We want a palm-sized robot car that teaches children from five up to program. They lay command cards on the floor, and the car drives over them, reads them, stores them and plays them back. It should also follow a printed line, follow a hand held in front of it, and take orders from a tablet by radio. It has to look like a small city car, with four wheels, windows, mirrors and lamps that light. Plan on 30,000 a year. We're a toy maker with our own moulding shop. Our toolroom builds tools with two side slides at most, and we have no two-shot press. Metal, rubber and electronics are bought in, and assembly is by hand. I need parts and labour to stay under 12 euros.

The cards are 0.4 mm thick, with two colour fields 14 mm apart along the direction of travel. The line is 5 mm wide. One drive card means 100 mm, to within 3 mm, and a turn card must turn the car where it stands. It should reach 130 mm/s, carry a 20 g figure on its roof, and keep driving when some of its wheels are on cards. Keep it within 85 x 75 x 50 mm and 80 g.

It must run for half an hour and charge in 45 minutes from a 0.5 A micro USB lead, whose plug body can be 10.6 x 8.5 mm. Small hands need one big start button that works wherever they press it, with 5 N at most. Wheels must stay on under a 30 N pull. It's used indoors, among hair and crumbs. EN 71-1 and EN IEC 62115 apply, so nobody gets at the battery without a tool.

The designer's answer:

## What a card asks of the car

A drive card is 100 mm within 3 mm, so distance has to be measured, not timed. Turning where it stands rules out a steered front axle: on a 41 mm wheelbase it would still drive a curve. I drive the two rear wheels separately and let the front ones follow.

I first budgeted 60 g. The groups add up to more: shell 17, inner mouldings 14, drives 14, wheels 7, boards 7.5, cell 6.5 and screws 3 make 69 g. I use 69 g for the loads. Drives and cell sit toward the rear, so I estimate 62% of the weight there, or 0.21 N on each driven tyre. The roof figure raises that to about 0.29 N.

## Four wheels that all touch

A rigid car on four wheels can lose the load on a driven tyre when one wheel climbs a card. Springs would add pieces and need tuning at 0.2 N. I put both front wheels on an acetal beam that rocks 1.3 degrees each way, so the car stands on three points.

The crowns of the treads are 48.4 mm apart, so the beam takes up 48.4 x tan 1.3° = 1.1 mm. The worst case, a front wheel and the opposite rear wheel on cards, asks 0.8 mm. At 1 degree the beam would take up 0.84 mm, and the 0.04 mm to spare is less than the mouldings may vary.

At full rock the front tyres' outer edges rise 0.6 mm and the play of their pins adds 0.2. That would use up the 0.8 mm under an arch struck from the axle, so all four arches are struck 0.3 mm higher. The feet of the beam's end plates swing out 0.19 mm, and the plates are set in far enough to stay 0.1 mm clear of the wells.

The rear tyres are rubber. If the front ones gripped as well, they would resist a turn with 0.26 N x 41 / 48.4 = 0.22 N per driven wheel, times the friction, and the rear tyres carry only 0.21 N each. So the front tyres are hard ABS and slide sideways.

## Counting steps instead of wheel turns

A brushed motor at a typical 10,000 rpm needs about 63:1, which takes five stages of at most 2.5, and an encoder on each side. A small two-phase stepper needs three stages and no encoder, which also serves the 12 euro aim.

Three stages of 12 to 30 teeth, module 0.3, give 15.625:1. At 145 mm/s the 17.5 mm wheel turns at 158 rpm and the motor at 2,470 rpm. One of its 20 steps moves the car 0.18 mm.

Pull-out torque is 0.45 mN m x 15.625 x 0.73 efficiency = 5.1 mN m at the wheel; in normal running I count on 2.3. A turn with the figure aboard needs about 0.65 mN m, taking 0.3 for hard plastic on the mat. Even at a friction of 1 the tyre slips at about 2.5 mN m, so on both phases a blocked car should spin its wheels before it stalls its motors; at 2.3 it may stall with the figure aboard.

## One drive for both sides

Each drive is a closed acetal case meant to keep hair out of the teeth. Gears, case and plate are moulded, and the case and plate serve as the axle's bearings with 0.12 mm clearance. The right drive is the left one turned half round, which staggers the motors along the car and saves a second set of tools.

A pull on a rear wheel goes through a 3.6 mm collar on the axle to the case: 30 N on 4.4 mm² is 7 MPa. At the front, the pin's head bears on the beam, and a plate on the beam passes the pull to the gusseted wall of the wheel well. Both kinds of steel axle are headed from 2 mm wire, knurled under the pressed hubs and plated.

## A shell our toolroom can build

A one-piece shell with painted windows would need masking on every car. I split it at the window lines into a white ABS body, a smoked polycarbonate band and a white ABS roof. The band's lean serves as its draft, so it needs no slides. The body needs two, one at each end, for lamp windows and charging port. The main walls are 1.2 to 1.5 mm.

With no two-shot press, lenses and tyres are separate pieces. One red moulding serves both headlamps and the light strip. The mirrors are one piece used twice.

At 30,000 a year, moulding suits every plastic piece. The chassis and gear cover are black ABS with walls of about 1.1 mm; the front beam also needs two slides, for its bearings. The rubber tyres are pressed, and a ridge on the hub keeps them on.

## Eyes below and in front

Two colour sensors lie 14 mm apart along the car, to match the card. Two line sensors stand 10 mm apart, astride the 5 mm line. They look down through a black shroud in a belly 1.5 mm above the floor.

An upright front board carries the lamps, two infrared emitters behind round openings, and two receivers behind a slot at the windscreen's foot. A second shroud keeps emitter light from leaking straight to the receivers. Apart from the emitters and the button's switch, the boards are drawn bare: lamps, receivers, floor sensors, radio and USB socket aren't in the model yet.

## One button, pressed anywhere

The dark roof panel, 28.8 x 22.9 mm, is the button. It stands on one soft switch that makes at 0.7 mm with 4.5 N, and two feet stop it on the board at 1.2 mm. Pressed at its front or rear edge it tilts, so the roof's collar reaches down in a tongue at each end to guide it.

## Power and wiring

With both phases of both motors on, the car draws 1.7 W, or 0.46 A at 3.7 V. A 250 mAh cell then lasts 0.54 h. Charging at 0.5 A is twice the cell's capacity per hour, so it has to be a high-rate cell with a thermistor; an ordinary one must not be fitted.

The cell, steppers, switch, emitters, gear pins and 16 screws are bought. The motor leads lie in channels of the gear cover, under fingers. Two flat cables rise through a notch in the main board and loop into its sockets. Nothing is wired to the shell, so it lifts off freely.

## Building and opening it

The drives are built on the bench. Sensor boards, front axle and drives drop into the chassis, and the gear cover holds them down. Four long screws clamp main board and cover; two of them also hold the cell tray. The shell is built upside down on its roof, then lowered on and fixed with four screws from below. Those four also give access to the cell.

## Check against the brief

- Size: met, 76 x 66 x 44 mm over light strip, mirrors and fin, within 85 x 75 x 50.
- Mass: met by addition, 69 g of the 80 allowed; to be weighed.
- Speed: to be tested. By calculation it is 145 mm/s, if the stepper holds its torque at 820 steps a second on one phase.
- 100 mm within 3 mm: to be tested. Steps are fine enough, but a slipping tyre goes uncounted. The count must allow for the rear tyre's stretch to 17.75 mm, which adds 1.4 mm.
- Turning where it stands: met. Each rear tyre must push 0.3 x 0.22 = 0.07 N, a third of its load, which rubber can. It pivots between the rear wheels, so the front corners sweep a radius of about 62 mm; that is the price of rear drive.
- Wheels on cards: to be tested. The beam takes up 1.1 mm where the worst case asks 0.8 mm, which leaves 0.3 mm for what the mouldings may vary.
- 20 g figure: its weight is met, as it sits between the axles and the drive has torque in hand, 2.3 mN m for 0.65. Nothing holds it on the roof, so whether it stays there in starts and turns is to be tested; if not, the roof needs a seat for it.
- Card fields and line: the spacing is met, 14 mm for 14 and 10 mm astride 5; reading is to be tested.
- Storing and playing back, hand following and radio: to be programmed and tested.
- Half an hour: to be tested. A new cell gives 0.54 h by calculation with all phases on; one that has lost a tenth of its capacity falls short. So each motor runs on one phase once it rolls. A phase of 40 ohm takes 0.093 A at 3.7 V; 0.46 A less 2 x 0.093 A is 0.27 A, and 0.225 Ah then lasts about 0.8 h, less what the starts take. Whether one phase pulls well enough at full speed belongs in the same test; if it doesn't, the car needs a larger cell.
- Charge in 45 minutes: to be tested. 250 mAh at 0.5 A is 30 minutes before the final taper.
- Plug: met, the port is 11.4 x 9.2 mm for a body of 10.6 x 8.5.
- Button: to be tested. The switch is rated at 4.5 N, which leaves 0.5 N for its tolerance and for friction in the collar; edges and corners need their own test. If tolerance and friction use up more, a softer switch must go in.
- 30 N on a wheel: to be tested. The weak spot is the hub's press fit on the knurl.
- Hair and crumbs: to be tested. The gear cases are closed, but nothing is sealed.
- Battery behind a tool: met, four screws. The rest of both standards is to be tested.
- 12 euros: not costed. Shared drives and mirrors, no encoders, unpainted windows and the single front lens serve it. Prices for the bought parts and boards, and a timed trial assembly, must settle it before the tools are ordered.

design.py (build123d, millimetres) builds the pieces and their assembly, and ends with product, the parts list, where each made piece names the folder of its shop programs. Its other words: bodies: what moves as one, the first standing still; joins: how the copies of a body hold; joints: a tree, each at 0 in the pose drawn; holds_by: the pair that keeps a setting, or hand, or load; stops: copies that meet at the end of a range; couples: gears, screws, belts and cables; followers: pushed along until they touch; rolls: how it runs on the floor; cables: drawn only; order: each copy with the way it comes from, and how far; show: about six seconds of the product at work; along: threaded on before the wire is fixed; yearly: how many are made in a year; spec: the ratings, loads, sizes and flows of such a product; drives: what moves each axis; tools: tool points with their payload. Part 1 of 2:

FILE: design.py
"""Card-coding robot car: moulded shell on a chassis with two geared stepper drives."""
from functools import cache
from math import acos, cos, degrees, pi, radians, sin, tan

from build123d import *


# The nose points to -y and the car's left side to +x. An outline is (half width, front, rear, corner radius).
DRAFT = 1
PLAY = 0.1  # a side, between mouldings that only locate each other

# Wheels
WHEELBASE, TYRE_D, TYRE_W, TYRE_X, TYRE_SHOULDER = 41, 17.5, 7.1, 21.4, 1.6
AXLE_Z, AXLE_Y = TYRE_D / 2, WHEELBASE / 2
HUB_D, HUB_DOME, HUB_SUNK = 11.6, 0.8, 0.4
HUB_WALL, HUB_BOSS_D, TREAD_WALL = 1.2, 4, 1.55
RIDGE_H, RIDGE_W, RIDGE_AT = 0.5, 1.4, 2.4  # keeps the tyre on its hub
ARCH_R, LINER = 9.55, 1  # inside of the black liner that fills the body's arch
ARCH_Z = AXLE_Z + 0.3  # the arches are struck from above the axle, to clear the front tyres when their beam rocks
WELL_X, CHASSIS_WALL = 20.6, 1.1
AXLE_D, BEARING_D, AXLE_END, END_PLAY = 2, 2.12, 26.5, 0.2
KNURL_GRIP, TYRE_STRETCH, GLUE_GAP = 0.02, 0.4, 0.12  # on the diameter: under a knurl, in the rubber tyre and in the glued one

# Body
TUB = (25.6, -37.9, 37.5, 6.5)
BELT = (24.7, -33.9, 36.9, 10.5)
SKIRT_Z, CREASE_Z, BELT_Z, RAIL_R = 6.4, 13.6, 24.7, 0.6
WALL = 1.5
DECK_Z = BELT_Z - WALL
SHOULDER_R, SHOULDER_FROM, COVE_R = 13, 3, 1.5  # radius and first lean of the curve above the crease, and its blend into the belt
LAMP_X, LAMP_Y, LAMP_Z, LAMP_W, LAMP_H, LAMP_TILT = 15.5, -36.7, 19, 8.2, 4.4, 15
BEZEL, BEZEL_BLEND = 1, 0.8  # the rim is as wide as the thinnest wall
STRIP_Z, STRIP_W, STRIP_H, STRIP_PROUD = 13, 28.4, 2, 0.6
EYE_X, EYE_D = 17.8, 2.9
BUMPER_HALF, BUMPER_Z, BUMPER_R = 20.5, 10.7, 3.6
SLOT_HALF, SLOT_H, NOTCH_FROM, NOTCH_DEPTH = 14.6, 2.2, 6.7, 0.8
TAIL_X, TAIL_Z, TAIL_W, TAIL_H = 10.8, 21, 7, 3
PORT_W, PORT_H, PORT_R = 11.4, 9.2, 1  # clear for the largest body of a USB micro-B plug, 10.6 x 8.5
KEY_X, KEY_Y, KEY_Z = 17.8, -8.6, 10  # two ribs that land on the gear cover if the shell is put on the wrong way round
LENS_WEB, LENS_GAP = 1.1, 0.04  # the web behind the wall and its glue line

# Cabin and roof
CABIN_FOOT = (23.9, -33.1, 36.1, 9.7)
CABIN_TOP = (21.1, -26.3, 34.1, 9.3)
CABIN_BULGE = (0.45, -0.4, 0.3, 0)
GLASS, ROOF_WALL, LIP, LIP_H = 1.4, 1.2, 1, 1.2
PILLAR = [(17.6, BELT_Z), (19.5, 25.4), (20.5, 27), (22.5, 33.2), (23.3, 34.5), (24.8, 35)]  # y, z along its front edge
ROOF_Z, ROOF_TOP, ROOF_EDGE, CROWN = 38.3, 41, 1.1, 8.5
PANEL = (14.4, -20.1, 2.8, 3.7)
PANEL_PLAY, PANEL_FLANGE, TRAVEL = 0.2, 0.7, 1.2
FOOT_IN, FOOT_OUT = 4, 5.9  # the button's two feet straddle the switch and end its travel on the board
FLANGE_T, EAR_X, EAR_HALF = 1.1, 17.5, 4  # the button's flange and its two ears
COLLAR_WALL, TONGUE_HALF = 1.1, 10.7  # the collar runs down in a tongue at each end, which guides the button when a press at its edge tilts it
RELIEF_HALF, RELIEF_H = 11.3, 1.8  # flange and rim are cut away at both ends, for the tongues and to keep the tilted button off the cell
KEEPER_X, KEEPER_T, KEEPER_DROP = 16, 1.3, 2  # brackets under the ears keep the button in its collar while the shell is off
FIN_FRONT, FIN_REAR, FIN_TOP, FIN_W = 24.9, 32, 44, 2.4
FIN_PEGS, PEG_D, STAKE_D, STAKE_H = (26.6, 29.6), 1.4, 2.4, 0.6
MIRROR_Y, MIRROR_T, MIRROR_TIP, MIRROR_LOW, MIRROR_TOP, SIGNAL_T = -26.2, 4.8, 33, 24, 28.1, 1.6
BLISTER_X, BLISTER_R, BLISTER_TOP, BLISTER_BLEND = 22.1, 1.7, 29.6, 0.6
ROOT_X, ROOT_Z, TENON = 20.3, 21.3, 1.2  # the mirror's keyed root
GUIDE_X, GUIDE_Z, GUIDE_H = 17.7, 23.2, 2  # the signal lens' entry face, in front of its lamp

# Screws 1.7 and their bosses
SCREW_D, SHORT_SCREW, LONG_SCREW, PILOT_D, CLEAR_D, BOSS_D = 1.7, 6, 10, 1.35, 1.9, 3.6
ROOF_POSTS = [(side * 17.4, y) for y in (-16, 13.8) for side in (1, -1)]
POST_D, POST_BORE, POST_TOP, POST_SEAT = 5.8, 3.7, 33.6, 1.2
SILL_POSTS, SILL_Z = [(side * 19.6, y) for y in (-4.6, 4.6) for side in (1, -1)], 12
FRONT_POSTS, TRAY_POSTS = [(12.5, -9), (-12.5, -9)], [(5.5, 17), (-5.5, 24)]
BOARD_PEGS, BOARD_PEG_H = [(9.2, 2), (-9.2, 29)], 1.5  # on the gear cover; they locate the main board and the cell tray

# Chassis and gear cover
CLEARANCE = 1.5
FLOOR_Z = CLEARANCE + CHASSIS_WALL
BELLY = (20.3, -31, 33.5, 5)
JOURNAL_R, INNER_BEARING_X = 2.2, 15.5
COVER_Z, COVER = 20.4, (18.9, -28.4, 31.1, 1.5)
CHANNEL_W, CHANNEL_FROM, CHANNEL_TO, TUCK = 3.8, 8, 16, 0.9  # for each motor's lead, and the gap at the finger that keeps it in

# Front beam
ROCK, BEAM_PLAY = 1.3, 0.12
PIVOT_Z, PIVOT_D, PIVOT_PLAY, BEAM_T, FORK_T = 13, 2.2, 0.08, 1.6, 1.3
THRUST_X, THRUST_T, THRUST_HALF, THRUST_LOW = 19.15, 1.3, 3, 4.8  # a plate at each end hands a pull on the wheel to the ribbed wall of its well

# Drive, in a frame with its origin on the axle, x along the car, y up and z outward from the car's middle
MODULE, PINION, WHEEL, SHIFT, BACKLASH, PRESSURE_ANGLE = 0.3, 12, 30, 0.3, 0.06, 20
WHEEL_TIP = 0.04  # the wheels' teeth are this much longer, so that they overlap in mesh with all play taken up
STAGE = WHEEL / PINION
CENTRES = MODULE * (PINION + WHEEL) / 2
MESH_ANGLES = (120.5, 1, -36)  # axle to second gear, second to first gear, first gear to motor
FACE, WHEEL_GAP = 1.5, 0.6  # half of the gap between neighbouring wheels is left with all end play taken up
LEVEL = FACE + WHEEL_GAP
WEB_IN, WEB_OUT, WEB_SUNK = 1.7, 3.2, 0.4  # each wheel's sunk web hides its gate
PIN_D, PIN_L, PIN_BOSS_D, GEAR_BORE = 1, 8, 2.6, 1.12
PIN_GRIP, PIN_SEAT_D, PIN_CONE = 0.03, 1.05, 0.35  # each gear pin is pressed into the case and finds a coned seat in the plate
COLLAR_D, COLLAR_T = 3.6, 0.7  # on the drive axle
CASE_OUT, CASE_IN, CASE_WALL, CASE_SIDE = 19.1, 10.6, 1.1, 1.05
CASE_BACK, CASE_AHEAD = -9.8, 12.5
CASE_SCREWS = [(-7.1, -3.3), (10.6, 9.7)]
FIRST_LEVEL, PLATE_OUT, AXLE_START = CASE_IN + 0.4, CASE_IN - CASE_WALL, 8.5
MOTOR_D, MOTOR_L, SOCKET_H, SOCKET_GRIP = 10, 9, 3, 0.1
SHAFT_D, SHAFT_L, SHAFT_FLAT, SHAFT_GRIP = 1, 3.1, 0.35, 0.01  # a D shaft; the flat is measured from the axis
TERMINAL_W, TERMINAL_H, TERMINAL_AT, TERMINAL_L = 4, 1.6, 2, 4.5
TOP_SPEED, CARD_STEP = 145, 100  # mm/s, and mm for each drive card

# Boards, cell and shrouds
BOARD_T = 0.8
MAIN_Z, MAIN = 23, (17.3, -28.1, 33.5, 4)
MAIN_TOP = MAIN_Z + BOARD_T
CABLE_NOTCH_HALF, CABLE_NOTCH_Y = 14.3, -24.5
FLOOR_BOARD_Z, FLOOR_BOARD = 4.8, (9.5, -26, 3, 1.5)
FLOOR_PEGS = [(7, -8), (-7, -8)]
LINE_SENSORS, COLOUR_SENSORS = [(5, -22.3), (-5, -22.3)], [(0, -15), (0, -1)]
LINE_CELL, COLOUR_CELL = (6.4, 4.6), (8, 4.6)
FRONT_BOARD_Y, FRONT_HALF, BROW_HALF, BROW_Z = -28.5, 18.9, 14, 27
LEG_W, LEG_TOP = 3.4, 7.6  # the front board stands on two legs
SHROUD_Y, SHROUD_LOW, SHROUD_TOP, SHROUD_WALL = -32, 10.4, 21.4, 1.1
SHROUD_PEGS, SHROUD_PEG_D, SHROUD_HEAD_D = [(11.3, 15.3), (-11.3, 15.3)], 1.2, 2.1
RECEIVER_X, RECEIVER_Z = 10.7, 25
EMITTER_D, EMITTER_RIM, EMITTER_L, LEAD_PITCH, LEAD_HOLE_D = 2.9, 3.2, 4.5, 2.54, 0.9  # a T-1 lamp behind each round opening
EMITTER_SEAT, SNOOT_BACK, SNOOT_FRONT = 3, 2.7, 7.2  # its seat and the ends of the shroud's tube round it, from the front board
SNOOT_BORE, SNOOT_WALL = 3.3, 0.95
CELL_W, CELL_L, CELL_T, CELL_Y = 20.5, 32, 6.2, 15  # a 602030 pack over its protection board and tape
CELL_END, CELL_PLAY = 3.5, 0.4
PAD_W, PAD_L, PAD_T, PAD_R = 18, 16, 7, 1.5  # stuck under the roof; the cell squeezes it by 2
TRAY_Z, TRAY_WALL, TRAY_H, CUP_D = 27.6, 1, 4, 5.8
SWITCH_Y = (PANEL[1] + PANEL[2]) / 2
SWITCH_W, SWITCH_H, PLUNGER_D, PLUNGER_H, SWITCH_STROKE = 6.2, 2.6, 3, 1.7, 1.5
MOTOR_SOCKET, CELL_SOCKET = (13, 23), (14.3, 0.8)
FLOOR_SOCKET, FRONT_SOCKET = (4.4, -15.5), (-6, 11.6)  # each flat cable runs at one x, without a twist
FLAT_SOCKET_Y, FLAT_SOCKET_H = -20.5, 3.9  # their sockets on the main board open upward
BUZZER_Y, SOUND_SLOT_W = 2.5, 1.3
CROSS_SLOTS, SIDE_SLOTS = [(0, 4.2), (0, 6.7)], [(side * x, 1) for x in (11.3, 13.8) for side in (1, -1)]
PORT_Z = MAIN_TOP + 1.3


def polar(origin, length, angle):
    return origin[0] + length * cos(radians(angle)), origin[1] + length * sin(radians(angle))


SECOND_AT = polar((0, 0), CENTRES, MESH_ANGLES[0])
FIRST_AT = polar(SECOND_AT, CENTRES, MESH_ANGLES[1])
MOTOR_AT = polar(FIRST_AT, CENTRES, MESH_ANGLES[2])
WHEELS = [(side, y) for y in (-AXLE_Y, AXLE_Y) for side in (1, -1)]
SLOPE = tan(radians(DRAFT))


# ---- Sketches and forms that several pieces share

def level(z):
    return Plane.XY.offset(z)


def across(y):
    """A sketch plane (x, z) at y; it faces the nose."""
    return Plane.XZ.offset(-y)


def lengthwise(x):
    """A sketch plane (y, z) at x."""
    return Plane.YZ.offset(x)


def plan(outline, z=0, inset=0):
    half, front, rear, radius = outline
    with BuildSketch(level(z)) as sketch:
        with Locations((0, (front + rear) / 2)):
            RectangleRounded(2 * (half - inset), rear - front - 2 * inset, radius - inset)
    return sketch.sketch


def patch(plane, u0, u1, v0, v1, radius=0):
    """A rectangle on a plane, given by its edges."""
    with BuildSketch(plane) as sketch:
        with Locations(((u0 + u1) / 2, (v0 + v1) / 2)):
            Rectangle(abs(u1 - u0), abs(v1 - v0))
        if radius:
            fillet(sketch.vertices(), radius)
    return sketch.sketch


def discs(plane, places, d):
    with BuildSketch(plane) as sketch:
        with Locations(*places):
            Circle(d / 2)
    return sketch.sketch


def ovals(plane, places, width, height):
    with BuildSketch(plane) as sketch:
        with Locations(*places):
            SlotOverall(width, height)
    return sketch.sketch


def profile(plane, *steps):
    """A closed outline. A step is a corner, or a pair (through, end) for an arc."""
    with BuildSketch(plane) as sketch:
        with BuildLine():
            here = steps[0]
            for step in (*steps[1:], steps[0]):
                if isinstance(step[0], tuple):
                    ThreePointArc(here, *step)
                    here = step[1]
                elif step != here:
                    Line(here, step)
                    here = step
        make_face()
    return sketch.sketch


def cones(places, z0, z1, d0, d1):
    """Drafted bosses or core pins, d0 across at z0 and d1 at z1."""
    with BuildPart() as part:
        with Locations(*[(x, y, z0) for x, y in places]):
            Cone(d0 / 2, d1 / 2, z1 - z0, align=(Align.CENTER, Align.CENTER, Align.MIN))
    return part.part


def pilots(places, mouth, depth):
    """Drafted pilot holes for the tapping screws, with a lead-in; they run up from the mouth, or down if depth is negative."""
    r, lead = PILOT_D / 2, 0.2 if depth > 0 else -0.2
    with BuildPart() as hole:
        revolve(profile(Plane.XZ, (0, 0), (r + 0.2, 0), (r, lead), (r - 0.01 * abs(depth), depth), (0, depth)), Axis.Z)
    return [Pos(x, y, mouth) * hole.part for x, y in places]


def swept(outline, *steps):
    """The solid whose side, given as (inset, z) steps from bottom to top, runs all round an outline."""
    half, front, rear, radius = outline
    spot = lambda step: tuple(map(spot, step)) if isinstance(step[0], tuple) else (radius - step[0], step[1])
    low, high = steps[0][1], steps[-1][1][1] if isinstance(steps[-1][0], tuple) else steps[-1][1]
    side = profile(Plane.XZ, (0, low), *map(spot, steps), (0, high)).face()
    x, y0, y1 = half - radius, front + radius, rear - radius
    with BuildPart() as part:
        extrude(patch(level(low), -x, x, y0, y1), high - low)
        for turn, corner, run in ((0, (x, y1), y1 - y0), (90, (-x, y1), 2 * x), (180, (-x, y0), y1 - y0), (270, (x, y0), 2 * x)):
            place = Pos(*corner) * Rot(Z=turn)
            add([place * Solid.revolve(side, 90, Axis.Z), place * Solid.extrude(side, (0, -run, 0))])
    return part.part


@cache
def tub(inset=0):
    """The bulging lower body. An inset form reaches below the skirt."""
    lean = (CREASE_Z - SKIRT_Z) * SLOPE
    centre = polar((lean, CREASE_Z), SHOULDER_R, -SHOULDER_FROM)
    last = degrees(acos((centre[0] - TUB[3] + 0.4) / (SHOULDER_R - inset)))  # it ends just short of the corner's centre
    start, middle, end = (polar(centre, SHOULDER_R - inset, 180 - angle) for angle in (SHOULDER_FROM, 30, last))
    below = 1 if inset else 0
    return swept(TUB, (inset - below * SLOPE, SKIRT_Z - below), start, (middle, end))


@cache
def belt(inset=0):
    """The upright band under the windows, with its rounded rail."""
    foot = (inset - (BELT_Z - CREASE_Z) * SLOPE, CREASE_Z + 1)
    if inset:
        return swept(BELT, foot, (inset, BELT_Z - inset))
    return swept(BELT, foot, (0, BELT_Z - RAIL_R), (polar((RAIL_R, BELT_Z - RAIL_R), RAIL_R, 135), (RAIL_R, BELT_Z)))


@cache
def lower_form(inset=0):
    with BuildPart() as part:
        add(tub(inset))
        add(belt(inset))
        if not inset:
            fillet(part.edges(Select.NEW), COVE_R)
    return part.part


@cache
def cabin(inset=0):
    """The glasshouse from belt to roof. An inset form runs past both."""
    past = 0.15 if inset else 0
    outline = lambda t: tuple(a + (b - a) * t + 4 * c * t * (1 - t) for a, b, c in zip(CABIN_FOOT, CABIN_TOP, CABIN_BULGE))
    with BuildPart() as part:
        loft([plan(outline(t), BELT_Z + (ROOF_Z - BELT_Z) * t, inset) for t in (-past, 0.5, 1 + past)])
    return part.part


@cache
def pillar_zone(grow=0):
    """Where the body rises behind the side windows."""
    toe, knee, low, high, brow, top = ((y - grow, z + grow * (z > BELT_Z)) for y, z in PILLAR)
    side = profile(Plane.YZ, (toe[0], DECK_Z - 1), toe, (knee, low), high, (brow, top), (60, top[1]), (60, DECK_Z - 1))
    with BuildPart() as part:
        extrude(side, 50, both=True)
    return part.part


@cache
def crown():
    """The roof's outer form: a round edge and a shallow curve up to the flat."""
    edge = (ROOF_EDGE - PLAY, ROOF_Z)
    shoulder = polar(edge, ROOF_EDGE, 112)
    rise = (shoulder[0] + CROWN) / 2, ROOF_TOP - (ROOF_TOP - shoulder[1]) / 4
    return swept(CABIN_TOP, (-PLAY, ROOF_Z), (polar(edge, ROOF_EDGE, 145), shoulder), (rise, (CROWN, ROOF_TOP)))


def arch_zone():
    """Both wheel arches, through the car and open below."""
    radius = ARCH_R + LINER + 1.5 * PLAY
    with BuildPart() as part:
        for y in (-AXLE_Y, AXLE_Y):
            arch = profile(Plane.YZ, (y - radius - 0.15, 0), (y + radius + 0.15, 0), (y + radius, ARCH_Z), ((y, ARCH_Z + radius), (y - radius, ARCH_Z)))
            extrude(arch, 30, both=True)
    return part.part


def bumper_zone(gap=0):
    """The notches of both bumpers."""
    half, top = BUMPER_HALF - gap, BUMPER_Z
    with BuildSketch(Plane.XZ) as notch:
        Polygon((-half - 0.3, 3), (half + 0.3, 3), (half - 0.4, top), (0.4 - half, top), align=None)
        fillet(notch.vertices().group_by(Axis.Y)[-1], BUMPER_R)
    with BuildPart() as part:
        extrude(notch.sketch, 40, both=True)
        extrude(patch(level(0), -30, 30, -33, 33), 20, mode=Mode.SUBTRACT)
    return part.part


def lamp_plane(side, proud=0):
    return Plane((side * LAMP_X, LAMP_Y - proud, LAMP_Z), (1, 0, 0), (0, -cos(radians(LAMP_TILT)), sin(radians(LAMP_TILT))))


LAMPS = [(LAMP_X, LAMP_Z), (-LAMP_X, LAMP_Z)]
EYES = [(EYE_X, STRIP_Z), (-EYE_X, STRIP_Z)]
TAILS = [(TAIL_X, TAIL_Z), (-TAIL_X, TAIL_Z)]


def slot_zone():
    """The distance sensors' slot at the foot of the windscreen."""
    with BuildSketch(across(-28)) as slot:
        Polygon((-SLOT_HALF - 0.2, DECK_Z), (SLOT_HALF + 0.2, DECK_Z), (SLOT_HALF - 0.2, BELT_Z + SLOT_H), (0.2 - SLOT_HALF, BELT_Z + SLOT_H), align=None)
        fillet(slot.vertices().group_by(Axis.Y)[-1], 1)
    with BuildPart() as part:
        extrude(slot.sketch, 30)
    return part.part


# ---- Shell

KEEPER_Z, KEEPER_FOOT = ROOF_Z - FLANGE_T - KEEPER_DROP, ROOF_POSTS[0][1] + POST_D / 2


def keeper_shadow(side, grow=0):
    """The room under a bracket's sloping underside."""
    end = SWITCH_Y + EAR_HALF + 0.5
    outline = profile(lengthwise(side * KEEPER_X), (KEEPER_FOOT - grow, DECK_Z - 1), (end, DECK_Z - 1), (end, KEEPER_Z - 1.2 + grow), (KEEPER_FOOT + 0.1 - grow, KEEPER_Z - 6 + grow))
    with BuildPart() as part:
        extrude(outline, KEEPER_T, dir=(side, 0, 0))
    return part.part


def make_body():
    mirror_from, mirror_to = MIRROR_Y - MIRROR_T / 2 - PLAY, MIRROR_Y + MIRROR_T / 2 + PLAY
    with BuildPart() as pillar:
        add(cabin())
        add(pillar_zone(), mode=Mode.INTERSECT)
    with BuildPart() as opening:  # the cabin's room behind the side windows
        add(cabin(GLASS))
        extrude(patch(level(DECK_Z - 1), -30, 30, PILLAR[0][0] - 0.5, 40), 20, mode=Mode.INTERSECT)
    with BuildPart() as lip:  # locates the window band
        extrude(plan(CABIN_FOOT, BELT_Z, GLASS + PLAY), LIP_H, taper=6)
        extrude(patch(level(BELT_Z), -30, 30, mirror_to + 2, PILLAR[0][0] - 1), LIP_H, mode=Mode.INTERSECT)
    with BuildPart() as fittings:  # mirror sockets, keys and ribs to the sill bosses
        for side in (1, -1):
            extrude(patch(level(BELT_Z), side * (ROOT_X - 1.2), side * 26, mirror_from - 1.1, mirror_to + 1.1), ROOT_Z - TENON - BELT_Z, taper=DRAFT)
            extrude(patch(level(BELT_Z), side * KEY_X, side * 26, KEY_Y - 0.6, KEY_Y + 0.6), KEY_Z - BELT_Z, taper=0.6)
        for x, y in SILL_POSTS:
            extrude(patch(level(BELT_Z), x, x * 1.3, y - 0.6, y + 0.6), SILL_Z + 1 - BELT_Z, taper=0.6)
        add(lower_form(), mode=Mode.INTERSECT)
    with BuildPart() as keepers:  # on the front roof posts
        for side in (1, -1):
            extrude(patch(level(DECK_Z), side * KEEPER_X, side * (KEEPER_X + KEEPER_T), KEEPER_FOOT - 0.9, SWITCH_Y + EAR_HALF), KEEPER_Z - DECK_Z, taper=0.6)
            add(keeper_shadow(side), mode=Mode.SUBTRACT)
    with BuildPart() as lugs:
        for x, y in ROOF_POSTS + SILL_POSTS:
            side, reach = 1 if x > 0 else -1, (POST_D if (x, y) in ROOF_POSTS else BOSS_D + 0.3) / 2
            edge = side * (CABIN_FOOT[0] - GLASS)
            extrude(profile(level(DECK_Z), (edge, y - reach), (edge, y + reach), (x, y + reach), ((x - side * reach, y), (x, y - reach))), WALL, dir=(0, 0, 1))
        add(cones(ROOF_POSTS, BELT_Z, POST_TOP, POST_D - 0.1, POST_D - 0.3))
        add(cones(ROOF_POSTS, DECK_Z, POST_TOP - POST_SEAT, POST_BORE, POST_BORE - 0.2), mode=Mode.SUBTRACT)
        extrude(discs(level(POST_TOP), ROOF_POSTS, CLEAR_D), -POST_SEAT, mode=Mode.SUBTRACT)
    with BuildPart() as body:
        add(lower_form())
        for side in (1, -1):  # headlamp bezels
            with BuildPart(mode=Mode.PRIVATE) as bezel:
                extrude(ovals(across(LAMP_Y + 4), [(side * LAMP_X, LAMP_Z)], LAMP_W + 2 * BEZEL + 0.45, LAMP_H + 2 * BEZEL + 0.45), 5, taper=3)
                split(bisect_by=lamp_plane(side), keep=Keep.BOTTOM)
                fillet(bezel.faces().sort_by(Axis.Y)[0].edges(), 0.4)
            add(bezel.part)
            fillet(body.edges(Select.NEW), BEZEL_BLEND)
        add(pillar.part)
        add(lip.part)
        add(lower_form(WALL), mode=Mode.SUBTRACT)
        extrude(plan(CABIN_FOOT, DECK_Z - 1, GLASS + PLAY + LIP + 0.1), 4, mode=Mode.SUBTRACT)
        add(opening.part, mode=Mode.SUBTRACT)
        add([arch_zone(), bumper_zone()], mode=Mode.SUBTRACT)
        # Sensor slot: the deck is cut back to the rail, which has two notches
        extrude(patch(level(DECK_Z - 0.5), -SLOT_HALF, SLOT_HALF, BELT[1] + WALL + PLAY, -28), 3, mode=Mode.SUBTRACT)
        for side in (1, -1):
            extrude(patch(across(-31), side * NOTCH_FROM, side * SLOT_HALF, BELT_Z - NOTCH_DEPTH, BELT_Z + 2, 0.4), 4, mode=Mode.SUBTRACT)
            centre = (BELT[1] + RAIL_R - 0.05, BELT_Z - NOTCH_DEPTH - RAIL_R + 0.02)  # the rail's round edge runs on through each notch
            nose, round_off, top = (polar(centre, RAIL_R, angle) for angle in (180, 135, 90))
            extrude(profile(lengthwise(side * NOTCH_FROM), nose, (round_off, top), (top[0], BELT_Z - 0.3), (nose[0], BELT_Z - 0.3)), SLOT_HALF - NOTCH_FROM, dir=(side, 0, 0), mode=Mode.SUBTRACT)
        # Lamp windows and round sensor openings
        extrude(ovals(across(-31.5), LAMPS, LAMP_W + 2 * PLAY, LAMP_H + 2 * PLAY), 8, mode=Mode.SUBTRACT)
        extrude(ovals(across(-35), [(0, STRIP_Z)], STRIP_W + 2 * PLAY, STRIP_H + 2 * PLAY), 4, mode=Mode.SUBTRACT)
        extrude(discs(across(-35), EYES, EYE_D), 4, mode=Mode.SUBTRACT)
        extrude(discs(across(TUB[1]), EYES, EYE_D + 0.7), -0.45, taper=45, mode=Mode.SUBTRACT)
        extrude(ovals(across(39), TAILS, TAIL_W + 2 * PLAY, TAIL_H + 2 * PLAY), 5, mode=Mode.SUBTRACT)
        extrude(patch(across(39), -PORT_W / 2, PORT_W / 2, PORT_Z - PORT_H / 2, PORT_Z + PORT_H / 2, PORT_R), 7, mode=Mode.SUBTRACT)
        # Mirror sockets, each with a notch for the signal lens
        add(fittings.part)
        for side in (1, -1):
            extrude(patch(level(ROOT_Z + 5), side * (ROOT_X - 1.5 * PLAY), side * 27, mirror_from - PLAY / 2, mirror_to + PLAY / 2), -5, taper=0.6, mode=Mode.SUBTRACT)
            extrude(patch(level(ROOT_Z), side * (ROOT_X - 0.09), side * (ROOT_X + TENON + 0.09), mirror_from + 0.01, mirror_to - 0.01), -TENON - 0.1, mode=Mode.SUBTRACT)
            extrude(patch(level(GUIDE_Z - PLAY), side * GUIDE_X, side * ROOT_X, MIRROR_Y - SIGNAL_T / 2 - 2 * PLAY, MIRROR_Y + SIGNAL_T / 2 + 2 * PLAY), GUIDE_H, mode=Mode.SUBTRACT)
        # Hollow posts for the roof screws, and bosses for the chassis screws
        add([lugs.part, keepers.part])
        add(cones(SILL_POSTS, SILL_Z, DECK_Z, BOSS_D, BOSS_D + 0.25))
        add(pilots(SILL_POSTS, SILL_Z, SHORT_SCREW - 0.5), mode=Mode.SUBTRACT)
        add(cones(SILL_POSTS, SILL_Z + SHORT_SCREW + 0.7, BELT_Z, 1.6, 1.8), mode=Mode.SUBTRACT)
    return body.part


def blister(side, inset=0):
    """The half egg above a mirror's root."""
    with BuildPart() as part:
        with BuildSketch(Plane.XZ):
            Ellipse(BLISTER_R, BLISTER_TOP - BELT_Z)
            Rectangle(BLISTER_R, BLISTER_TOP, align=Align.MIN, mode=Mode.INTERSECT)
        revolve(axis=Axis.Z)
    return Pos(side * (BLISTER_X - inset), MIRROR_Y + inset / 4, BELT_Z) * Rot(Z=90 + side * 90) * part.part


def make_window_band():
    with BuildPart() as band:
        add(cabin())
        for side in (1, -1):
            add(blister(side))
            fillet([edge for edge in band.edges(Select.NEW) if edge.center().Z > BELT_Z + 0.1], BLISTER_BLEND)
            add(blister(side, GLASS), mode=Mode.SUBTRACT)
        add(cabin(GLASS), mode=Mode.SUBTRACT)
        add(pillar_zone(PLAY / 2), mode=Mode.SUBTRACT)
        add(slot_zone(), mode=Mode.SUBTRACT)
    return band.part


def make_roof():
    lip_out = GLASS + PLAY
    with BuildPart() as room:
        add(Pos(Z=-ROOF_WALL) * crown())
        extrude(plan(CABIN_TOP, ROOF_Z - 2, lip_out + LIP), 5, mode=Mode.INTERSECT)
        extrude(plan(PANEL, ROOF_Z, -PANEL_PLAY - COLLAR_WALL), 3, mode=Mode.SUBTRACT)  # the button's collar
        extrude(patch(level(ROOF_Z), -2, 2, FIN_PEGS[0] - 2, FIN_REAR), 3, mode=Mode.SUBTRACT)  # pad for the fin's stakes
    with BuildPart() as roof:
        add(crown())
        extrude(plan(CABIN_TOP, ROOF_Z, lip_out), -LIP_H)
        add(room.part, mode=Mode.SUBTRACT)
        add(cones(ROOF_POSTS, POST_TOP, ROOF_Z + 1.4, BOSS_D, BOSS_D + 0.15))
        add(pilots(ROOF_POSTS, POST_TOP, SHORT_SCREW - 0.5), mode=Mode.SUBTRACT)
        extrude(plan(PANEL, ROOF_Z - 0.5, -PANEL_PLAY), 4, mode=Mode.SUBTRACT)
        for end, way in ((PANEL[1], -1), (PANEL[2], 1)):
            inside = end + way * PANEL_PLAY
            extrude(patch(level(ROOF_Z), -TONGUE_HALF, TONGUE_HALF, inside, inside + way * COLLAR_WALL), -FLANGE_T, taper=DRAFT)
        extrude(discs(level(ROOF_Z), [(0, y) for y in FIN_PEGS], PEG_D + PLAY), 3, mode=Mode.SUBTRACT)
    return roof.part


def button_relief():
    """The room under the button's front and rear rim."""
    with BuildPart() as part:
        extrude(patch(level(ROOF_Z - FLANGE_T), -RELIEF_HALF, RELIEF_HALF, PANEL[1] - 1, PANEL[2] + 1), RELIEF_H, taper=5)
    return part.part


def make_roof_button():
    """The dark roof panel is the power and start button, and the window of the roof lamp."""
    stem_foot = MAIN_TOP + SWITCH_H + PLUNGER_H
    with BuildPart() as room:
        add(Pos(Z=-1.2) * crown())
        extrude(plan(PANEL, ROOF_Z - 2, 1.1), 5, mode=Mode.INTERSECT)
    with BuildPart() as button:
        add(crown())
        extrude(plan(PANEL, ROOF_Z), 3, mode=Mode.INTERSECT)
        extrude(plan(PANEL, ROOF_Z, -PANEL_FLANGE), -FLANGE_T)
        extrude(patch(level(ROOF_Z), -EAR_X, EAR_X, SWITCH_Y - EAR_HALF, SWITCH_Y + EAR_HALF, 0.8), -FLANGE_T)
        add(room.part, mode=Mode.SUBTRACT)
        add(button_relief(), mode=Mode.SUBTRACT)
        with BuildSketch(level(ROOF_TOP - 1)) as cross:  # stem
            with Locations((0, SWITCH_Y)):
                Rectangle(2 * FOOT_OUT, 1.45)
                Rectangle(1.3, 4)
        extrude(cross.sketch, MAIN_TOP + TRAVEL - ROOF_TOP + 1, taper=0.6)
        extrude(patch(level(MAIN_TOP), -FOOT_IN - PLAY, FOOT_IN + PLAY, SWITCH_Y - 3, SWITCH_Y + 3), stem_foot - MAIN_TOP, taper=DRAFT, mode=Mode.SUBTRACT)
    return button.part


def fin(peg_end):
    """The fin as moulded, with plain pegs down to peg_end."""
    with BuildSketch(Plane.YZ) as side:
        Polygon((FIN_FRONT - 0.9, ROOF_Z + 1), (FIN_REAR, ROOF_Z + 1), (FIN_REAR - 0.3, FIN_TOP + 0.6), (FIN_FRONT, ROOF_TOP + 0.3), align=None)
        fillet(side.vertices().sort_by(Axis.Y)[-1], 1.1)
    with BuildPart() as part:
        extrude(side.sketch, FIN_W, both=True)
        extrude(profile(across(FIN_REAR + 1), (-FIN_W / 2 - 0.2, ROOF_Z), (FIN_W / 2 + 0.2, ROOF_Z), (0.7, FIN_TOP + 1), (-0.7, FIN_TOP + 1)), 12, dir=(0, -1, 0), mode=Mode.INTERSECT)
        fillet([edge for edge in part.edges() if abs(edge.center().X) > 0.5 and edge.center().Z > ROOF_Z + 1.1], 0.55)
        add(crown(), mode=Mode.SUBTRACT)
        extrude(discs(level(peg_end), [(0, y) for y in FIN_PEGS], PEG_D), ROOF_TOP + 0.3 - peg_end)
    return part.part


def make_fin():
    with BuildPart() as part:
        add(fin(ROOF_Z))
        extrude(discs(level(ROOF_Z), [(0, y) for y in FIN_PEGS], STAKE_D), -STAKE_H)
    return part.part


def mirror_side():
    """A mirror seen from the front, in the car's x and z."""
    neck = BELT[0] - RAIL_R
    with BuildSketch(Plane.XZ) as side:
        Polygon((ROOT_X, ROOT_Z), (neck, ROOT_Z), (neck + 2.6, MIRROR_LOW), (MIRROR_TIP, MIRROR_LOW), (MIRROR_TIP, MIRROR_TOP), (neck + 1.4, MIRROR_TOP), (neck, BELT_Z), (ROOT_X, BELT_Z), align=None)
        fillet([corner for corner in side.vertices() if corner.X > neck + 1], 1.5)
    return side.sketch


def signal_slot():
    return profile(Plane.XZ, (ROOT_X - 2, GUIDE_Z), (24.1, GUIDE_Z), (26.1, MIRROR_LOW + 1.2), (MIRROR_TIP + 1, MIRROR_LOW + 1.2), (MIRROR_TIP + 1, MIRROR_TOP + 1), (ROOT_X - 2, MIRROR_TOP + 1))


def make_mirror():
    with BuildPart() as part:
        extrude(mirror_side(), MIRROR_T / 2, both=True)
        fillet([edge for edge in part.edges() if abs(edge.center().Y) > 1 and edge.center().X > BELT[0] - RAIL_R], 0.6)
        extrude(patch(Plane.XZ, ROOT_X, ROOT_X + TENON, ROOT_Z - TENON, ROOT_Z), MIRROR_T / 2, both=True)
        extrude(signal_slot(), SIGNAL_T / 2 + PLAY, both=True, mode=Mode.SUBTRACT)
    return part.part


def make_signal_lens():
    """A clear light guide with a smoke lacquer on its outer edge: it takes in the turn signal's light at the main board's edge,
    and its two slopes lead it up and out along the mirror."""
    with BuildPart() as part:
        extrude(mirror_side(), SIGNAL_T / 2, both=True)
        extrude(signal_slot(), SIGNAL_T, both=True, mode=Mode.INTERSECT)
        funnel = profile(Plane.XZ, (GUIDE_X, GUIDE_Z), (ROOT_X + TENON, GUIDE_Z), (ROOT_X + TENON, BELT_Z), (GUIDE_X, GUIDE_Z + GUIDE_H))
        extrude(funnel, SIGNAL_T / 2, both=True)
    return part.part


def make_front_lens():
    """Both headlamps and the light strip, joined by a web behind the wall."""
    back = SHROUD_Y - 1
    with BuildPart() as lens:
        extrude(patch(across(back), -EYE_X + 3, EYE_X - 3, STRIP_Z - 1.8, LAMP_Z - 1, 1), 6)
        add(tub(WALL + LENS_GAP), mode=Mode.INTERSECT)
        for side in (1, -1):
            with BuildPart(mode=Mode.PRIVATE) as lamp:
                extrude(ovals(across(back), [(side * LAMP_X, LAMP_Z)], LAMP_W, LAMP_H), 6)
                split(bisect_by=lamp_plane(side, 0.25), keep=Keep.BOTTOM)
                fillet(lamp.faces().sort_by(Axis.Y)[0].edges(), 0.5)
            add(lamp.part)
        with BuildPart(mode=Mode.PRIVATE) as strip:
            extrude(ovals(across(back), [(0, STRIP_Z)], STRIP_W, STRIP_H), back - TUB[1] + STRIP_PROUD)
            fillet(strip.faces().sort_by(Axis.Y)[0].edges(), 0.6)
        add(strip.part)
        add(tub(WALL + LENS_GAP + LENS_WEB), mode=Mode.SUBTRACT)
    return lens.part


def make_tail_lens():
    inside = BELT[2] - WALL - LENS_GAP
    with BuildPart() as lens:
        extrude(patch(across(inside), -TAIL_X - 3.5, TAIL_X + 3.5, TAIL_Z - 3, PORT_Z - PORT_H / 2 - 0.2, 0.6), LENS_WEB)
        extrude(ovals(across(inside - LENS_WEB), TAILS, TAIL_W, TAIL_H), -LENS_WEB - WALL - 0.4)
        fillet(lens.edges().group_by(Axis.Y)[-1], 0.4)
    return lens.part


# ---- Wheels: axis z, from the tyre's inner side outward

HUB_FACE = TYRE_W - HUB_SUNK
HUB_FOOT = WELL_X + END_PLAY - TYRE_X


def make_hub():
    r, inner, boss, bore = HUB_D / 2, HUB_D / 2 - HUB_WALL, HUB_BOSS_D / 2, (AXLE_D - KNURL_GRIP) / 2
    top, ceiling, seat = HUB_FACE + HUB_DOME, HUB_FACE - 0.9, AXLE_END - TYRE_X
    dome = ((r - 0.04) ** 2 + HUB_DOME ** 2) / (2 * HUB_DOME)
    with BuildPart() as hub:
        revolve(profile(
            Plane.XZ, (0, seat), (bore, seat), (bore, HUB_FOOT + 0.3), (bore + 0.3, HUB_FOOT), (boss - 0.1, HUB_FOOT), (boss, ceiling + 0.4),
            (inner - 0.1, ceiling), (inner, 0), (r - 0.04, 0), (r, RIDGE_AT), (r + RIDGE_H, RIDGE_AT), (r + RIDGE_H, RIDGE_AT + RIDGE_W - RIDGE_H),
            (r, RIDGE_AT + RIDGE_W), (r - 0.04, HUB_FACE), (polar((0, top - dome), dome, 83), (0, top))), Axis.Z)
    return hub.part


def tyre(*bore):
    """The tyre's outside round a bore, given from the inner side outward."""
    r, hub, lip = TYRE_D / 2, max(HUB_D / 2, bore[-1][0]), 0.6
    outer, inner = (r - 0.05 - TYRE_SHOULDER, TYRE_W - TYRE_SHOULDER), (r - 0.85, 0.8)
    with BuildPart() as part:
        revolve(profile(
            Plane.XZ, *bore, (hub, TYRE_W - lip), (polar((hub + lip, TYRE_W - lip), lip, 135), (hub + lip, TYRE_W)),
            (outer[0], TYRE_W), (polar(outer, TYRE_SHOULDER, 45), (r - 0.05, outer[1])), (r, RIDGE_AT + 0.4), (r - 0.05, inner[1]),
            (polar(inner, 0.8, -45), (inner[0], 0))), Axis.Z)
    return part.part


def make_rear_tyre():
    """Drawn as moulded: its stretch on the hub adds a quarter of a millimetre to the tread's diameter"""
    bore, groove = (HUB_D - TYRE_STRETCH) / 2, (HUB_D - TYRE_STRETCH) / 2 + RIDGE_H  # stretched over hub and ridge
    return tyre((bore, 0), (bore, RIDGE_AT), (groove, RIDGE_AT), (groove, RIDGE_AT + RIDGE_W - RIDGE_H), (bore, RIDGE_AT + RIDGE_W))


def make_front_tyre():
    """Hard plastic, so that it slides sideways in a turn; glued on against the hub's ridge."""
    seat, hollow, step = (HUB_D + GLUE_GAP) / 2, TYRE_D / 2 - TREAD_WALL, RIDGE_AT + RIDGE_W - RIDGE_H
    return tyre((hollow + PLAY, 0), (hollow, step), (seat + RIDGE_H, step), (seat, RIDGE_AT + RIDGE_W))


# ---- Chassis and inner frame

@cache
def hull(inset=0):
    """The chassis' sloping belly, and the rim that fits inside the body's skirt."""
    rim, knee = WALL + PLAY + inset, SKIRT_Z + 0.4 * inset
    with BuildPart() as part:
        loft([plan(BELLY, CLEARANCE + inset, 0.4 * inset), plan(TUB, knee, rim)], ruled=True)
        extrude(plan(TUB, knee, rim), AXLE_Z - knee + inset, taper=0 if inset else DRAFT)
    return part.part


def wells(grow=0):
    """Room for the tyres below the axles."""
    grow += AXLE_Z * SLOPE
    with BuildPart() as part:
        for side, y in WHEELS:
            extrude(patch(level(0), side * (WELL_X - grow), side * 30, y - ARCH_R - grow, y + ARCH_R + grow), AXLE_Z + 2, taper=DRAFT)
    return part.part


def floor_windows(z, grow=0):
    with BuildSketch(level(z)) as windows:
        for places, (width, length) in ((LINE_SENSORS, LINE_CELL), (COLOUR_SENSORS, COLOUR_CELL)):
            with Locations(*places):
                RectangleRounded(width + 2 * grow, length + 2 * grow, 0.8)
    return windows.sketch


def chassis_cores(grow=0):
    """Hollows from below: wells for the sill screws' heads, and the cored feet of the posts."""
    with BuildPart() as part:
        add(cones(SILL_POSTS, 0, SILL_Z - CHASSIS_WALL + grow, 4.2 + 2 * grow, 3.9 + 2 * grow))
        add(cones(FRONT_POSTS + TRAY_POSTS, 0, 11.5 + grow, 2.1 + 2 * grow, 1.8 + 2 * grow))
    return part.part


MOTORS = [(side, AXLE_Y + side * MOTOR_AT[0]) for side in (1, -1)]
MOTOR_Z, MOTOR_BACK = AXLE_Z + MOTOR_AT[1], PLATE_OUT - MOTOR_L


def cradles():
    """A saddle under each motor's free end squares the drive, and a rib behind it keeps the motor in its socket."""
    rib = MOTOR_BACK - PLAY
    with BuildPart() as part:
        for side, y in MOTORS:
            extrude(patch(level(CLEARANCE), side * (rib - 0.3), side * (rib + 1.3), y - 4.9, y + 4.9), MOTOR_Z - 3.5 - CLEARANCE, taper=0.6)
            extrude(discs(Plane.YZ, [(y, MOTOR_Z)], MOTOR_D + 2 * PLAY), side * 4, mode=Mode.SUBTRACT)
            extrude(patch(level(CLEARANCE), side * (rib - 1.25), side * rib, y - 2.5, y + 2.5), MOTOR_Z - CLEARANCE, taper=0.6)
    return part.part


def journal_seats():
    """Split between chassis and gear cover: round seats for the drives, and upright slots that guide the front beam's ends and stop them."""
    lift = WELL_X * tan(radians(ROCK))
    with BuildPart() as part:
        for side in (1, -1):
            with BuildSketch(lengthwise(side * (THRUST_X - 0.5))):
                with Locations((AXLE_Y, AXLE_Z)):
                    Circle(JOURNAL_R + PLAY / 2)
                with Locations((-AXLE_Y, AXLE_Z)):
                    SlotOverall(2 * (JOURNAL_R + lift), 2 * (JOURNAL_R + BEAM_PLAY), rotation=90)
            extrude(amount=side * 3)
    return part.part


def cheeks():
    """Two gussets at each end of the front beam keep it upright and stiffen the well's wall."""
    toe, top = THRUST_X - 5.6, THRUST_X - THRUST_T - 0.4
    with BuildPart() as part:
        for side in (1, -1):
            for way in (1, -1):
                inside = -AXLE_Y + way * (THRUST_HALF + BEAM_PLAY)
                extrude(patch(level(FLOOR_Z), side * toe, side * (WELL_X - 0.5), inside, inside + way * 1.15), AXLE_Z - FLOOR_Z, taper=0.6)
        extrude(profile(Plane.XZ, (-toe, FLOOR_Z + 0.5), (toe, FLOOR_Z + 0.5), (top, AXLE_Z), (-top, AXLE_Z)), 30, mode=Mode.SUBTRACT)
    return part.part


def make_chassis():
    with BuildPart() as room:
        add(hull(CHASSIS_WALL))
        add(wells(CHASSIS_WALL), mode=Mode.SUBTRACT)
    with BuildPart() as bumpers:
        add(tub())
        add(bumper_zone(PLAY), mode=Mode.INTERSECT)
        add(tub(WALL + 0.4), mode=Mode.SUBTRACT)
    with BuildPart() as fittings:
        add([cradles(), cheeks(), cones(SILL_POSTS, CLEARANCE, SILL_Z, 6.4, 6.1)])
        add(cones(FRONT_POSTS + TRAY_POSTS, CLEARANCE, COVER_Z, BOSS_D + 0.5, BOSS_D))
        add(cones(FLOOR_PEGS, CLEARANCE, FLOOR_BOARD_Z + BOARD_T + 1.2, PEG_D + 0.1, PEG_D - 0.05))
        for side in (1, -1):
            # stop for the drive, and the front board's slot
            extrude(patch(level(FLOOR_Z), side * (PLATE_OUT - PLAY - 1), side * (PLATE_OUT - PLAY), AXLE_Y - 3, AXLE_Y + 3), 1.5)
            for y in (FRONT_BOARD_Y - PLAY / 2 - 1.3, FRONT_BOARD_Y + BOARD_T + PLAY / 2):
                extrude(patch(level(CLEARANCE), side * (FRONT_HALF - 1.6), side * (WELL_X - 0.5), y, y + 1.3), AXLE_Z - CLEARANCE, taper=0.7)
        with BuildPart(mode=Mode.PRIVATE) as bounds:
            add(hull())
            extrude(plan(TUB, SKIRT_Z, WALL + 0.4), 20)
        add(bounds.part, mode=Mode.INTERSECT)
    with BuildPart() as chassis:
        add(hull())
        add([wells(), room.part], mode=Mode.SUBTRACT)
        add([bumpers.part, fittings.part])
        add([journal_seats(), chassis_cores()], mode=Mode.SUBTRACT)
        extrude(discs(level(SILL_Z), SILL_POSTS, CLEAR_D), -2, mode=Mode.SUBTRACT)
        add(pilots(FRONT_POSTS + TRAY_POSTS, COVER_Z, -7.2), mode=Mode.SUBTRACT)
        extrude(floor_windows(CLEARANCE, 0.2), CHASSIS_WALL, mode=Mode.SUBTRACT)
        with BuildSketch(level(CLEARANCE)) as grille:  # lets the buzzer's sound out round the floor board, and air in under the motors
            with Locations(*CROSS_SLOTS):
                SlotOverall(18, SOUND_SLOT_W)
            with Locations(*SIDE_SLOTS):
                SlotOverall(12, SOUND_SLOT_W, rotation=90)
            with Locations(*[(side * (MOTOR_BACK + 4.7), y + step) for side, y in MOTORS for step in (-1.25, 1.25)]):
                SlotOverall(5.4, SOUND_SLOT_W)
        extrude(grille.sketch, CHASSIS_WALL, mode=Mode.SUBTRACT)
    return chassis.part


def make_front_beam():
    """Carries both front pins and rocks about its middle, so that the car stands on three points and both driven tyres keep their load."""
    low, knee, top = AXLE_Z + PIN_HEAD_D / 2 + 0.3, PIVOT_Z + 0.4, PIVOT_Z + 2.1
    half = [(INNER_BEARING_X, low), (INNER_BEARING_X, AXLE_Z), (THRUST_X, AXLE_Z), (THRUST_X, low + 0.5), (INNER_BEARING_X, knee), (PIVOT_D, top)]
    with BuildPart() as beam:
        extrude(profile(across(-AXLE_Y), *half, *[(-x, z) for x, z in reversed(half)]), BEAM_T / 2, both=True)
        chamfer(beam.edges().filter_by(Axis.X).group_by(Axis.Z)[-1], 0.3)
        extrude(discs(across(-AXLE_Y), [(0, PIVOT_Z)], PIVOT_D), BEAM_T / 2 + PLAY + FORK_T, both=True)
        for side in (1, -1):
            extrude(discs(lengthwise(side * INNER_BEARING_X), [(-AXLE_Y, AXLE_Z)], 2 * JOURNAL_R), side * (WELL_X - INNER_BEARING_X))
            extrude(patch(lengthwise(side * THRUST_X), -AXLE_Y - THRUST_HALF, -AXLE_Y + THRUST_HALF, THRUST_LOW, low + 0.5, 0.8), -side * THRUST_T)
            add(axle_frame(side, -AXLE_Y) * bore(BEARING_D, INNER_BEARING_X, WELL_X), mode=Mode.SUBTRACT)
    return beam.part


def vault(radius, x, lean):
    """Half drums over the four wheels, from x outward; their inner ends lean by so much."""
    with BuildPart() as ends:
        for side in (1, -1):
            wedge = profile(Plane.XZ, (side * x, AXLE_Z), (side * 60, AXLE_Z), (side * 60, COVER_Z + 1), (side * (x + lean), COVER_Z + 1))
            extrude(wedge, 40, both=True)
    with BuildPart() as part:
        for y in (-AXLE_Y, AXLE_Y):
            extrude(profile(Plane.YZ, (y - radius, AXLE_Z), (y - radius, ARCH_Z), ((y, ARCH_Z + radius), (y + radius, ARCH_Z)), (y + radius, AXLE_Z)), 60, both=True)
        add(ends.part, mode=Mode.INTERSECT)
    return part.part


COVER_TOP = COVER_Z + CHASSIS_WALL
LINER_X, LINER_LEAN = WELL_X - CHASSIS_WALL, 0.16
COVER_WEBS = [(-AXLE_Y - 1.5, -AXLE_Y + 4.5), (AXLE_Y - 4.5, AXLE_Y + 4.5)]


def channel(side):
    """A plane in the middle of a motor lead's channel, with x along it toward the socket, and the channel's length."""
    start, end = Vector(side * CHANNEL_FROM, AXLE_Y + side * (MOTOR_AT[0] - 0.5), COVER_Z), Vector(side * CHANNEL_TO, MOTOR_SOCKET[1], COVER_Z)
    return Plane((start + end) / 2, end - start, (0, 0, 1)), (end - start).length


def forks():
    """They hang from the deck and stand on the front beam's two pivots."""
    r, tip = (PIVOT_D + PIVOT_PLAY) / 2, PIVOT_Z - 1.8
    with BuildPart() as part:
        for way in (1, -1):
            inside = -AXLE_Y + way * (BEAM_T / 2 + PLAY / 2)
            extrude(patch(level(COVER_Z), -r - 1.6, r + 1.6, inside, inside + way * FORK_T), tip - COVER_Z, taper=0.6)
        mouth = profile(across(-AXLE_Y), (r + 0.5, tip), (r, tip + 0.8), (r, PIVOT_Z), ((0, PIVOT_Z + r), (-r, PIVOT_Z)), (-r, tip + 0.8), (-r - 0.5, tip))
        extrude(mouth, 4, both=True, mode=Mode.SUBTRACT)
    return part.part

def make_gear_cover():
    """Holds down both drives and the two sensor boards, stands on the front beam, carries the main board and lines the arches."""
    with BuildPart() as deck:
        extrude(plan(COVER, COVER_Z), CHASSIS_WALL)
        with BuildSketch(level(COVER_Z)) as windows:
            with Locations((0, COVER[1])):  # front board and flat cables
                RectangleRounded(2 * BROW_HALF + 0.6, 10, 1)
            for side in (1, -1):
                add(patch(Plane.XY, side * (KEY_X - 0.6), side * 22, KEY_Y - 1.2, SILL_POSTS[-1][1] + 2.5, 0.6))  # the body's sill bosses and keys
                add(patch(Plane.XY, side * 2.5, side * (BROW_HALF + 0.3), -AXLE_Y + 3.2, -12, 1.5))
                add(patch(Plane.XY, -side * 2, side * PLATE_OUT, AXLE_Y + side * 2.2, AXLE_Y + side * 15, 1.5))  # open over each motor, for its lead
            add(patch(Plane.XY, -BROW_HALF, 6.5, BUZZER_Y - 7, BUZZER_Y + 6, 2))  # the buzzer hangs through it
        extrude(windows.sketch, CHASSIS_WALL, mode=Mode.SUBTRACT)
        for side in (1, -1):  # each lead lies on its gear case, in a channel under a finger
            plane, length = channel(side)
            extrude(ovals(plane, [(0, 0)], length + CHANNEL_W, CHANNEL_W), CHASSIS_WALL, mode=Mode.SUBTRACT)
            extrude(patch(plane.offset(CHASSIS_WALL), -1, 1, -CHANNEL_W / 2 - 1.4, CHANNEL_W / 2 - TUCK, 0.4), 1)
    with BuildPart() as cover:
        add(vault(ARCH_R + LINER, LINER_X, -LINER_LEAN))
        add(lower_form(PLAY), mode=Mode.INTERSECT)
        for side in (1, -1):
            web = [(side * x, z) for x, z in ((18, COVER_Z), (LINER_X - 0.2, COVER_Z), (LINER_X - 0.2, 17.5), (WELL_X, 17.5), (WELL_X - 0.1, COVER_TOP), (18, COVER_TOP))]
            for y0, y1 in COVER_WEBS:
                extrude(profile(across(y0), *web), y1 - y0, dir=(0, 1, 0))
        add([deck.part, forks()])
        add(vault(ARCH_R, WELL_X, LINER_LEAN), mode=Mode.SUBTRACT)
        add(journal_seats(), mode=Mode.SUBTRACT)
        add(cones(FRONT_POSTS + TRAY_POSTS, COVER_TOP, MAIN_Z, 4.4, 4.2))
        add([cones(BOARD_PEGS, COVER_TOP, MAIN_Z, 3, 2.8), cones(BOARD_PEGS, MAIN_Z, MAIN_TOP + BOARD_PEG_H, PEG_D, PEG_D - 0.05)])
        chamfer(cover.edges().group_by(Axis.Z)[-1], 0.3)
        extrude(patch(level(COVER_TOP), -FOOT_OUT, FOOT_OUT, SWITCH_Y - 0.7, SWITCH_Y + 0.7), MAIN_Z - COVER_TOP, taper=DRAFT)  # backs the board under the button
        for x, _ in (FLOOR_SOCKET, FRONT_SOCKET):  # and under the flat cables' sockets
            extrude(patch(level(COVER_TOP), x - 2.5, x + 2.5, FLAT_SOCKET_Y - 0.55, FLAT_SOCKET_Y + 0.55), MAIN_Z - COVER_TOP, taper=DRAFT)
        add(cones(FLOOR_PEGS, FLOOR_BOARD_Z + BOARD_T, COVER_Z, 3.4, 3.8))
        extrude(discs(level(COVER_Z), FRONT_POSTS + TRAY_POSTS, CLEAR_D), 3, mode=Mode.SUBTRACT)
        extrude(discs(level(FLOOR_BOARD_Z + BOARD_T), FLOOR_PEGS, PEG_D + 0.2), 2, mode=Mode.SUBTRACT)
        add(cones(FLOOR_PEGS, 10, COVER_TOP, 1.6, 1.9), mode=Mode.SUBTRACT)
    return cover.part


TRAY_RIM = CELL_PLAY + TRAY_WALL + 0.15
TRAY = (CELL_W / 2 + TRAY_RIM, CELL_Y - CELL_L / 2 - TRAY_RIM, CELL_Y + CELL_L / 2 + TRAY_RIM, 1.7)
TRAY_FLOOR, CUP_FLOOR = TRAY_Z + TRAY_WALL, MAIN_TOP + 1.1


def make_cell_tray():
    with BuildPart() as tray:
        extrude(plan(TRAY, TRAY_Z), TRAY_H, taper=DRAFT)
        extrude(plan(TRAY, TRAY_Z + TRAY_H, TRAY_WALL + 0.15), TRAY_WALL - TRAY_H, taper=0.7, mode=Mode.SUBTRACT)
        for window in ((-8.5, 6, 1.5, 11.5), (-8.5, 1, 13, 19.5), (-1, 8.5, 21.5, 29)):  # air round the cell
            extrude(patch(level(TRAY_Z), *window, 1.5), TRAY_WALL, mode=Mode.SUBTRACT)
        add(cones(BOARD_PEGS, MAIN_TOP, TRAY_Z, 3.4, 3.55))  # feet that take the pegs
        add([cones(BOARD_PEGS, MAIN_TOP, TRAY_Z, PEG_D + 0.15, PEG_D + 0.05), cones(BOARD_PEGS, MAIN_TOP, MAIN_TOP + 0.3, PEG_D + 0.7, PEG_D + 0.1)], mode=Mode.SUBTRACT)
        add(cones(TRAY_POSTS, MAIN_TOP, TRAY_Z, CUP_D - 0.2, CUP_D))
        add(cones(TRAY_POSTS, CUP_FLOOR, TRAY_FLOOR, 3.6, 3.8), mode=Mode.SUBTRACT)
        extrude(discs(level(MAIN_TOP), TRAY_POSTS, CLEAR_D), 2, mode=Mode.SUBTRACT)
        for side in (1, -1):  # feet on both sides of the USB socket
            extrude(patch(level(TRAY_Z), side * 5, side * 7.5, TRAY[2] - 1.2, TRAY[2]), MAIN_TOP - TRAY_Z, taper=DRAFT)
    return tray.part


def make_cell_pad():
    with BuildPart() as pad:
        extrude(patch(Plane.XY, -PAD_W / 2, PAD_W / 2, -PAD_L / 2, PAD_L / 2, PAD_R), PAD_T)
    return pad.part


def make_floor_shroud():
    with BuildPart() as shroud:
        extrude(plan(FLOOR_BOARD), FLOOR_BOARD_Z - FLOOR_Z)
        extrude(floor_windows(0), FLOOR_BOARD_Z - FLOOR_Z, mode=Mode.SUBTRACT)
        with BuildSketch() as cores:  # keep the walls even
            with Locations((0, FLOOR_PEGS[0][1])):
                RectangleRounded(9.6, 6.6, 0.8)
            with Locations(*[(side * 6.8, y) for x, y in COLOUR_SENSORS for side in (1, -1)]):
                RectangleRounded(2.8, 5.4, 0.8)
        extrude(cores.sketch, FLOOR_BOARD_Z - FLOOR_Z, mode=Mode.SUBTRACT)
        extrude(discs(Plane.XY, FLOOR_PEGS, PEG_D + 0.2), FLOOR_BOARD_Z - FLOOR_Z, mode=Mode.SUBTRACT)
    return shroud.part


def front_shroud(peg_length):
    """Walls off lamps, emitters and receivers. Its x and y are the car's x and z; z = 0 lies on the front board."""
    deep, brow, w = FRONT_BOARD_Y - SHROUD_Y, 2.1, SHROUD_WALL
    rail, rim = SHROUD_PEGS[0][1], FRONT_HALF - w
    cells = [(-14, 14, SHROUD_LOW + w, rail - 0.7), (-10.7, 10.7, rail + 0.7, SHROUD_TOP - w), (-7.4, 7.4, SHROUD_TOP + 0.1, BROW_Z - w)]
    for side in (1, -1):
        cells += [(side * 15.1, side * (FRONT_HALF + 1), SHROUD_LOW - 1, rail - 0.7), (side * 11.9, side * rim, rail + 0.7, SHROUD_TOP - w), (side * 8.5, side * (BROW_HALF - w), SHROUD_TOP + 1.4, BROW_Z - w)]
    with BuildPart() as shroud:
        extrude(patch(Plane.XY, -BROW_HALF, BROW_HALF, SHROUD_TOP - 1, BROW_Z), brow)
        extrude(patch(Plane.XY, -FRONT_HALF, FRONT_HALF, SHROUD_LOW, SHROUD_TOP, 0.8), deep, taper=DRAFT)
        for cell in cells:
            extrude(patch(level(deep), *cell, 0.5), -deep, taper=DRAFT, mode=Mode.SUBTRACT)
        # A tube round each emitter reaches to the nose; the emitter goes in from the front, down to a seat beside its leads
        add(cones(EYES, SNOOT_BACK, SNOOT_FRONT, SNOOT_BORE + 2 * SNOOT_WALL + 0.2, SNOOT_BORE + 2 * SNOOT_WALL + 0.1))
        add([cones(EYES, SNOOT_BACK, SNOOT_FRONT, SNOOT_BORE, SNOOT_BORE + 0.1), cones(EYES, SNOOT_FRONT - 0.3, SNOOT_FRONT, SNOOT_BORE, SNOOT_BORE + 0.5)], mode=Mode.SUBTRACT)
        for side in (1, -1):
            extrude(patch(Plane.XY, side * (EYE_X - 1.9), side * (EYE_X - 0.7), SHROUD_LOW + 0.6, rail), EMITTER_SEAT)
        extrude(discs(Plane.XY, SHROUD_PEGS, SHROUD_PEG_D), -peg_length)
    return shroud.part


def make_front_shroud():
    with BuildPart() as shroud:
        add(front_shroud(BOARD_T))
        extrude(discs(level(-BOARD_T), SHROUD_PEGS, SHROUD_HEAD_D), -STAKE_H)
    return shroud.part


# ---- Drives

def teeth(count, shift, z=0):
    """An involute spur gear's outline, with a tooth on +x."""
    pitch_r, alpha = MODULE * count / 2, radians(PRESSURE_ANGLE)
    base, tip, root = pitch_r * cos(alpha), pitch_r + MODULE * (1 + shift), pitch_r - MODULE * (1.25 - shift)
    tip, root = (tip + WHEEL_TIP, root) if count == WHEEL else (tip, root - WHEEL_TIP)
    involute = lambda angle: tan(angle) - angle
    thickness = MODULE * (pi / 2 + 2 * shift * tan(alpha)) - BACKLASH / 2
    half = lambda r: degrees(thickness / 2 / pitch_r + involute(alpha) - involute(acos(base / max(r, base))))
    middle, steps = (base + tip) / 2, []
    for k in range(count):
        flank = lambda r, way: polar((0, 0), r, 360 * k / count + way * half(r))
        steps += [flank(root, -1), flank(base, -1), (flank(middle, -1), flank(tip, -1)), flank(tip, 1), (flank(middle, 1), flank(base, 1)), flank(root, 1)]
    return profile(level(z), *steps)


def bore(d, z0, z1, lead=0.2):
    """A through bore with a lead-in at both ends."""
    with BuildPart() as part:
        revolve(profile(Plane.XZ, (0, z0), (d / 2 + lead, z0), (d / 2, z0 + lead), (d / 2, z1 - lead), (d / 2 + lead, z1), (0, z1)), Axis.Z)
    return part.part


def wheel():
    with BuildPart() as part:
        extrude(teeth(WHEEL, -SHIFT), FACE)
        revolve(profile(Plane.XZ, (WEB_IN, 0), (WEB_OUT, 0), (WEB_OUT - 0.15, WEB_SUNK), (WEB_IN + 0.15, WEB_SUNK)), Axis.Z, mode=Mode.SUBTRACT)
    return part.part


GEAR_L, PINION_L = LEVEL + FACE, 2
SECOND_LEVEL, THIRD_LEVEL = FIRST_LEVEL + LEVEL, FIRST_LEVEL + 2 * LEVEL
CASE_FLOOR = CASE_OUT - CASE_WALL
COLLAR_LEVEL = CASE_FLOOR - PLAY - COLLAR_T
OUTPUT_L = COLLAR_LEVEL - THIRD_LEVEL
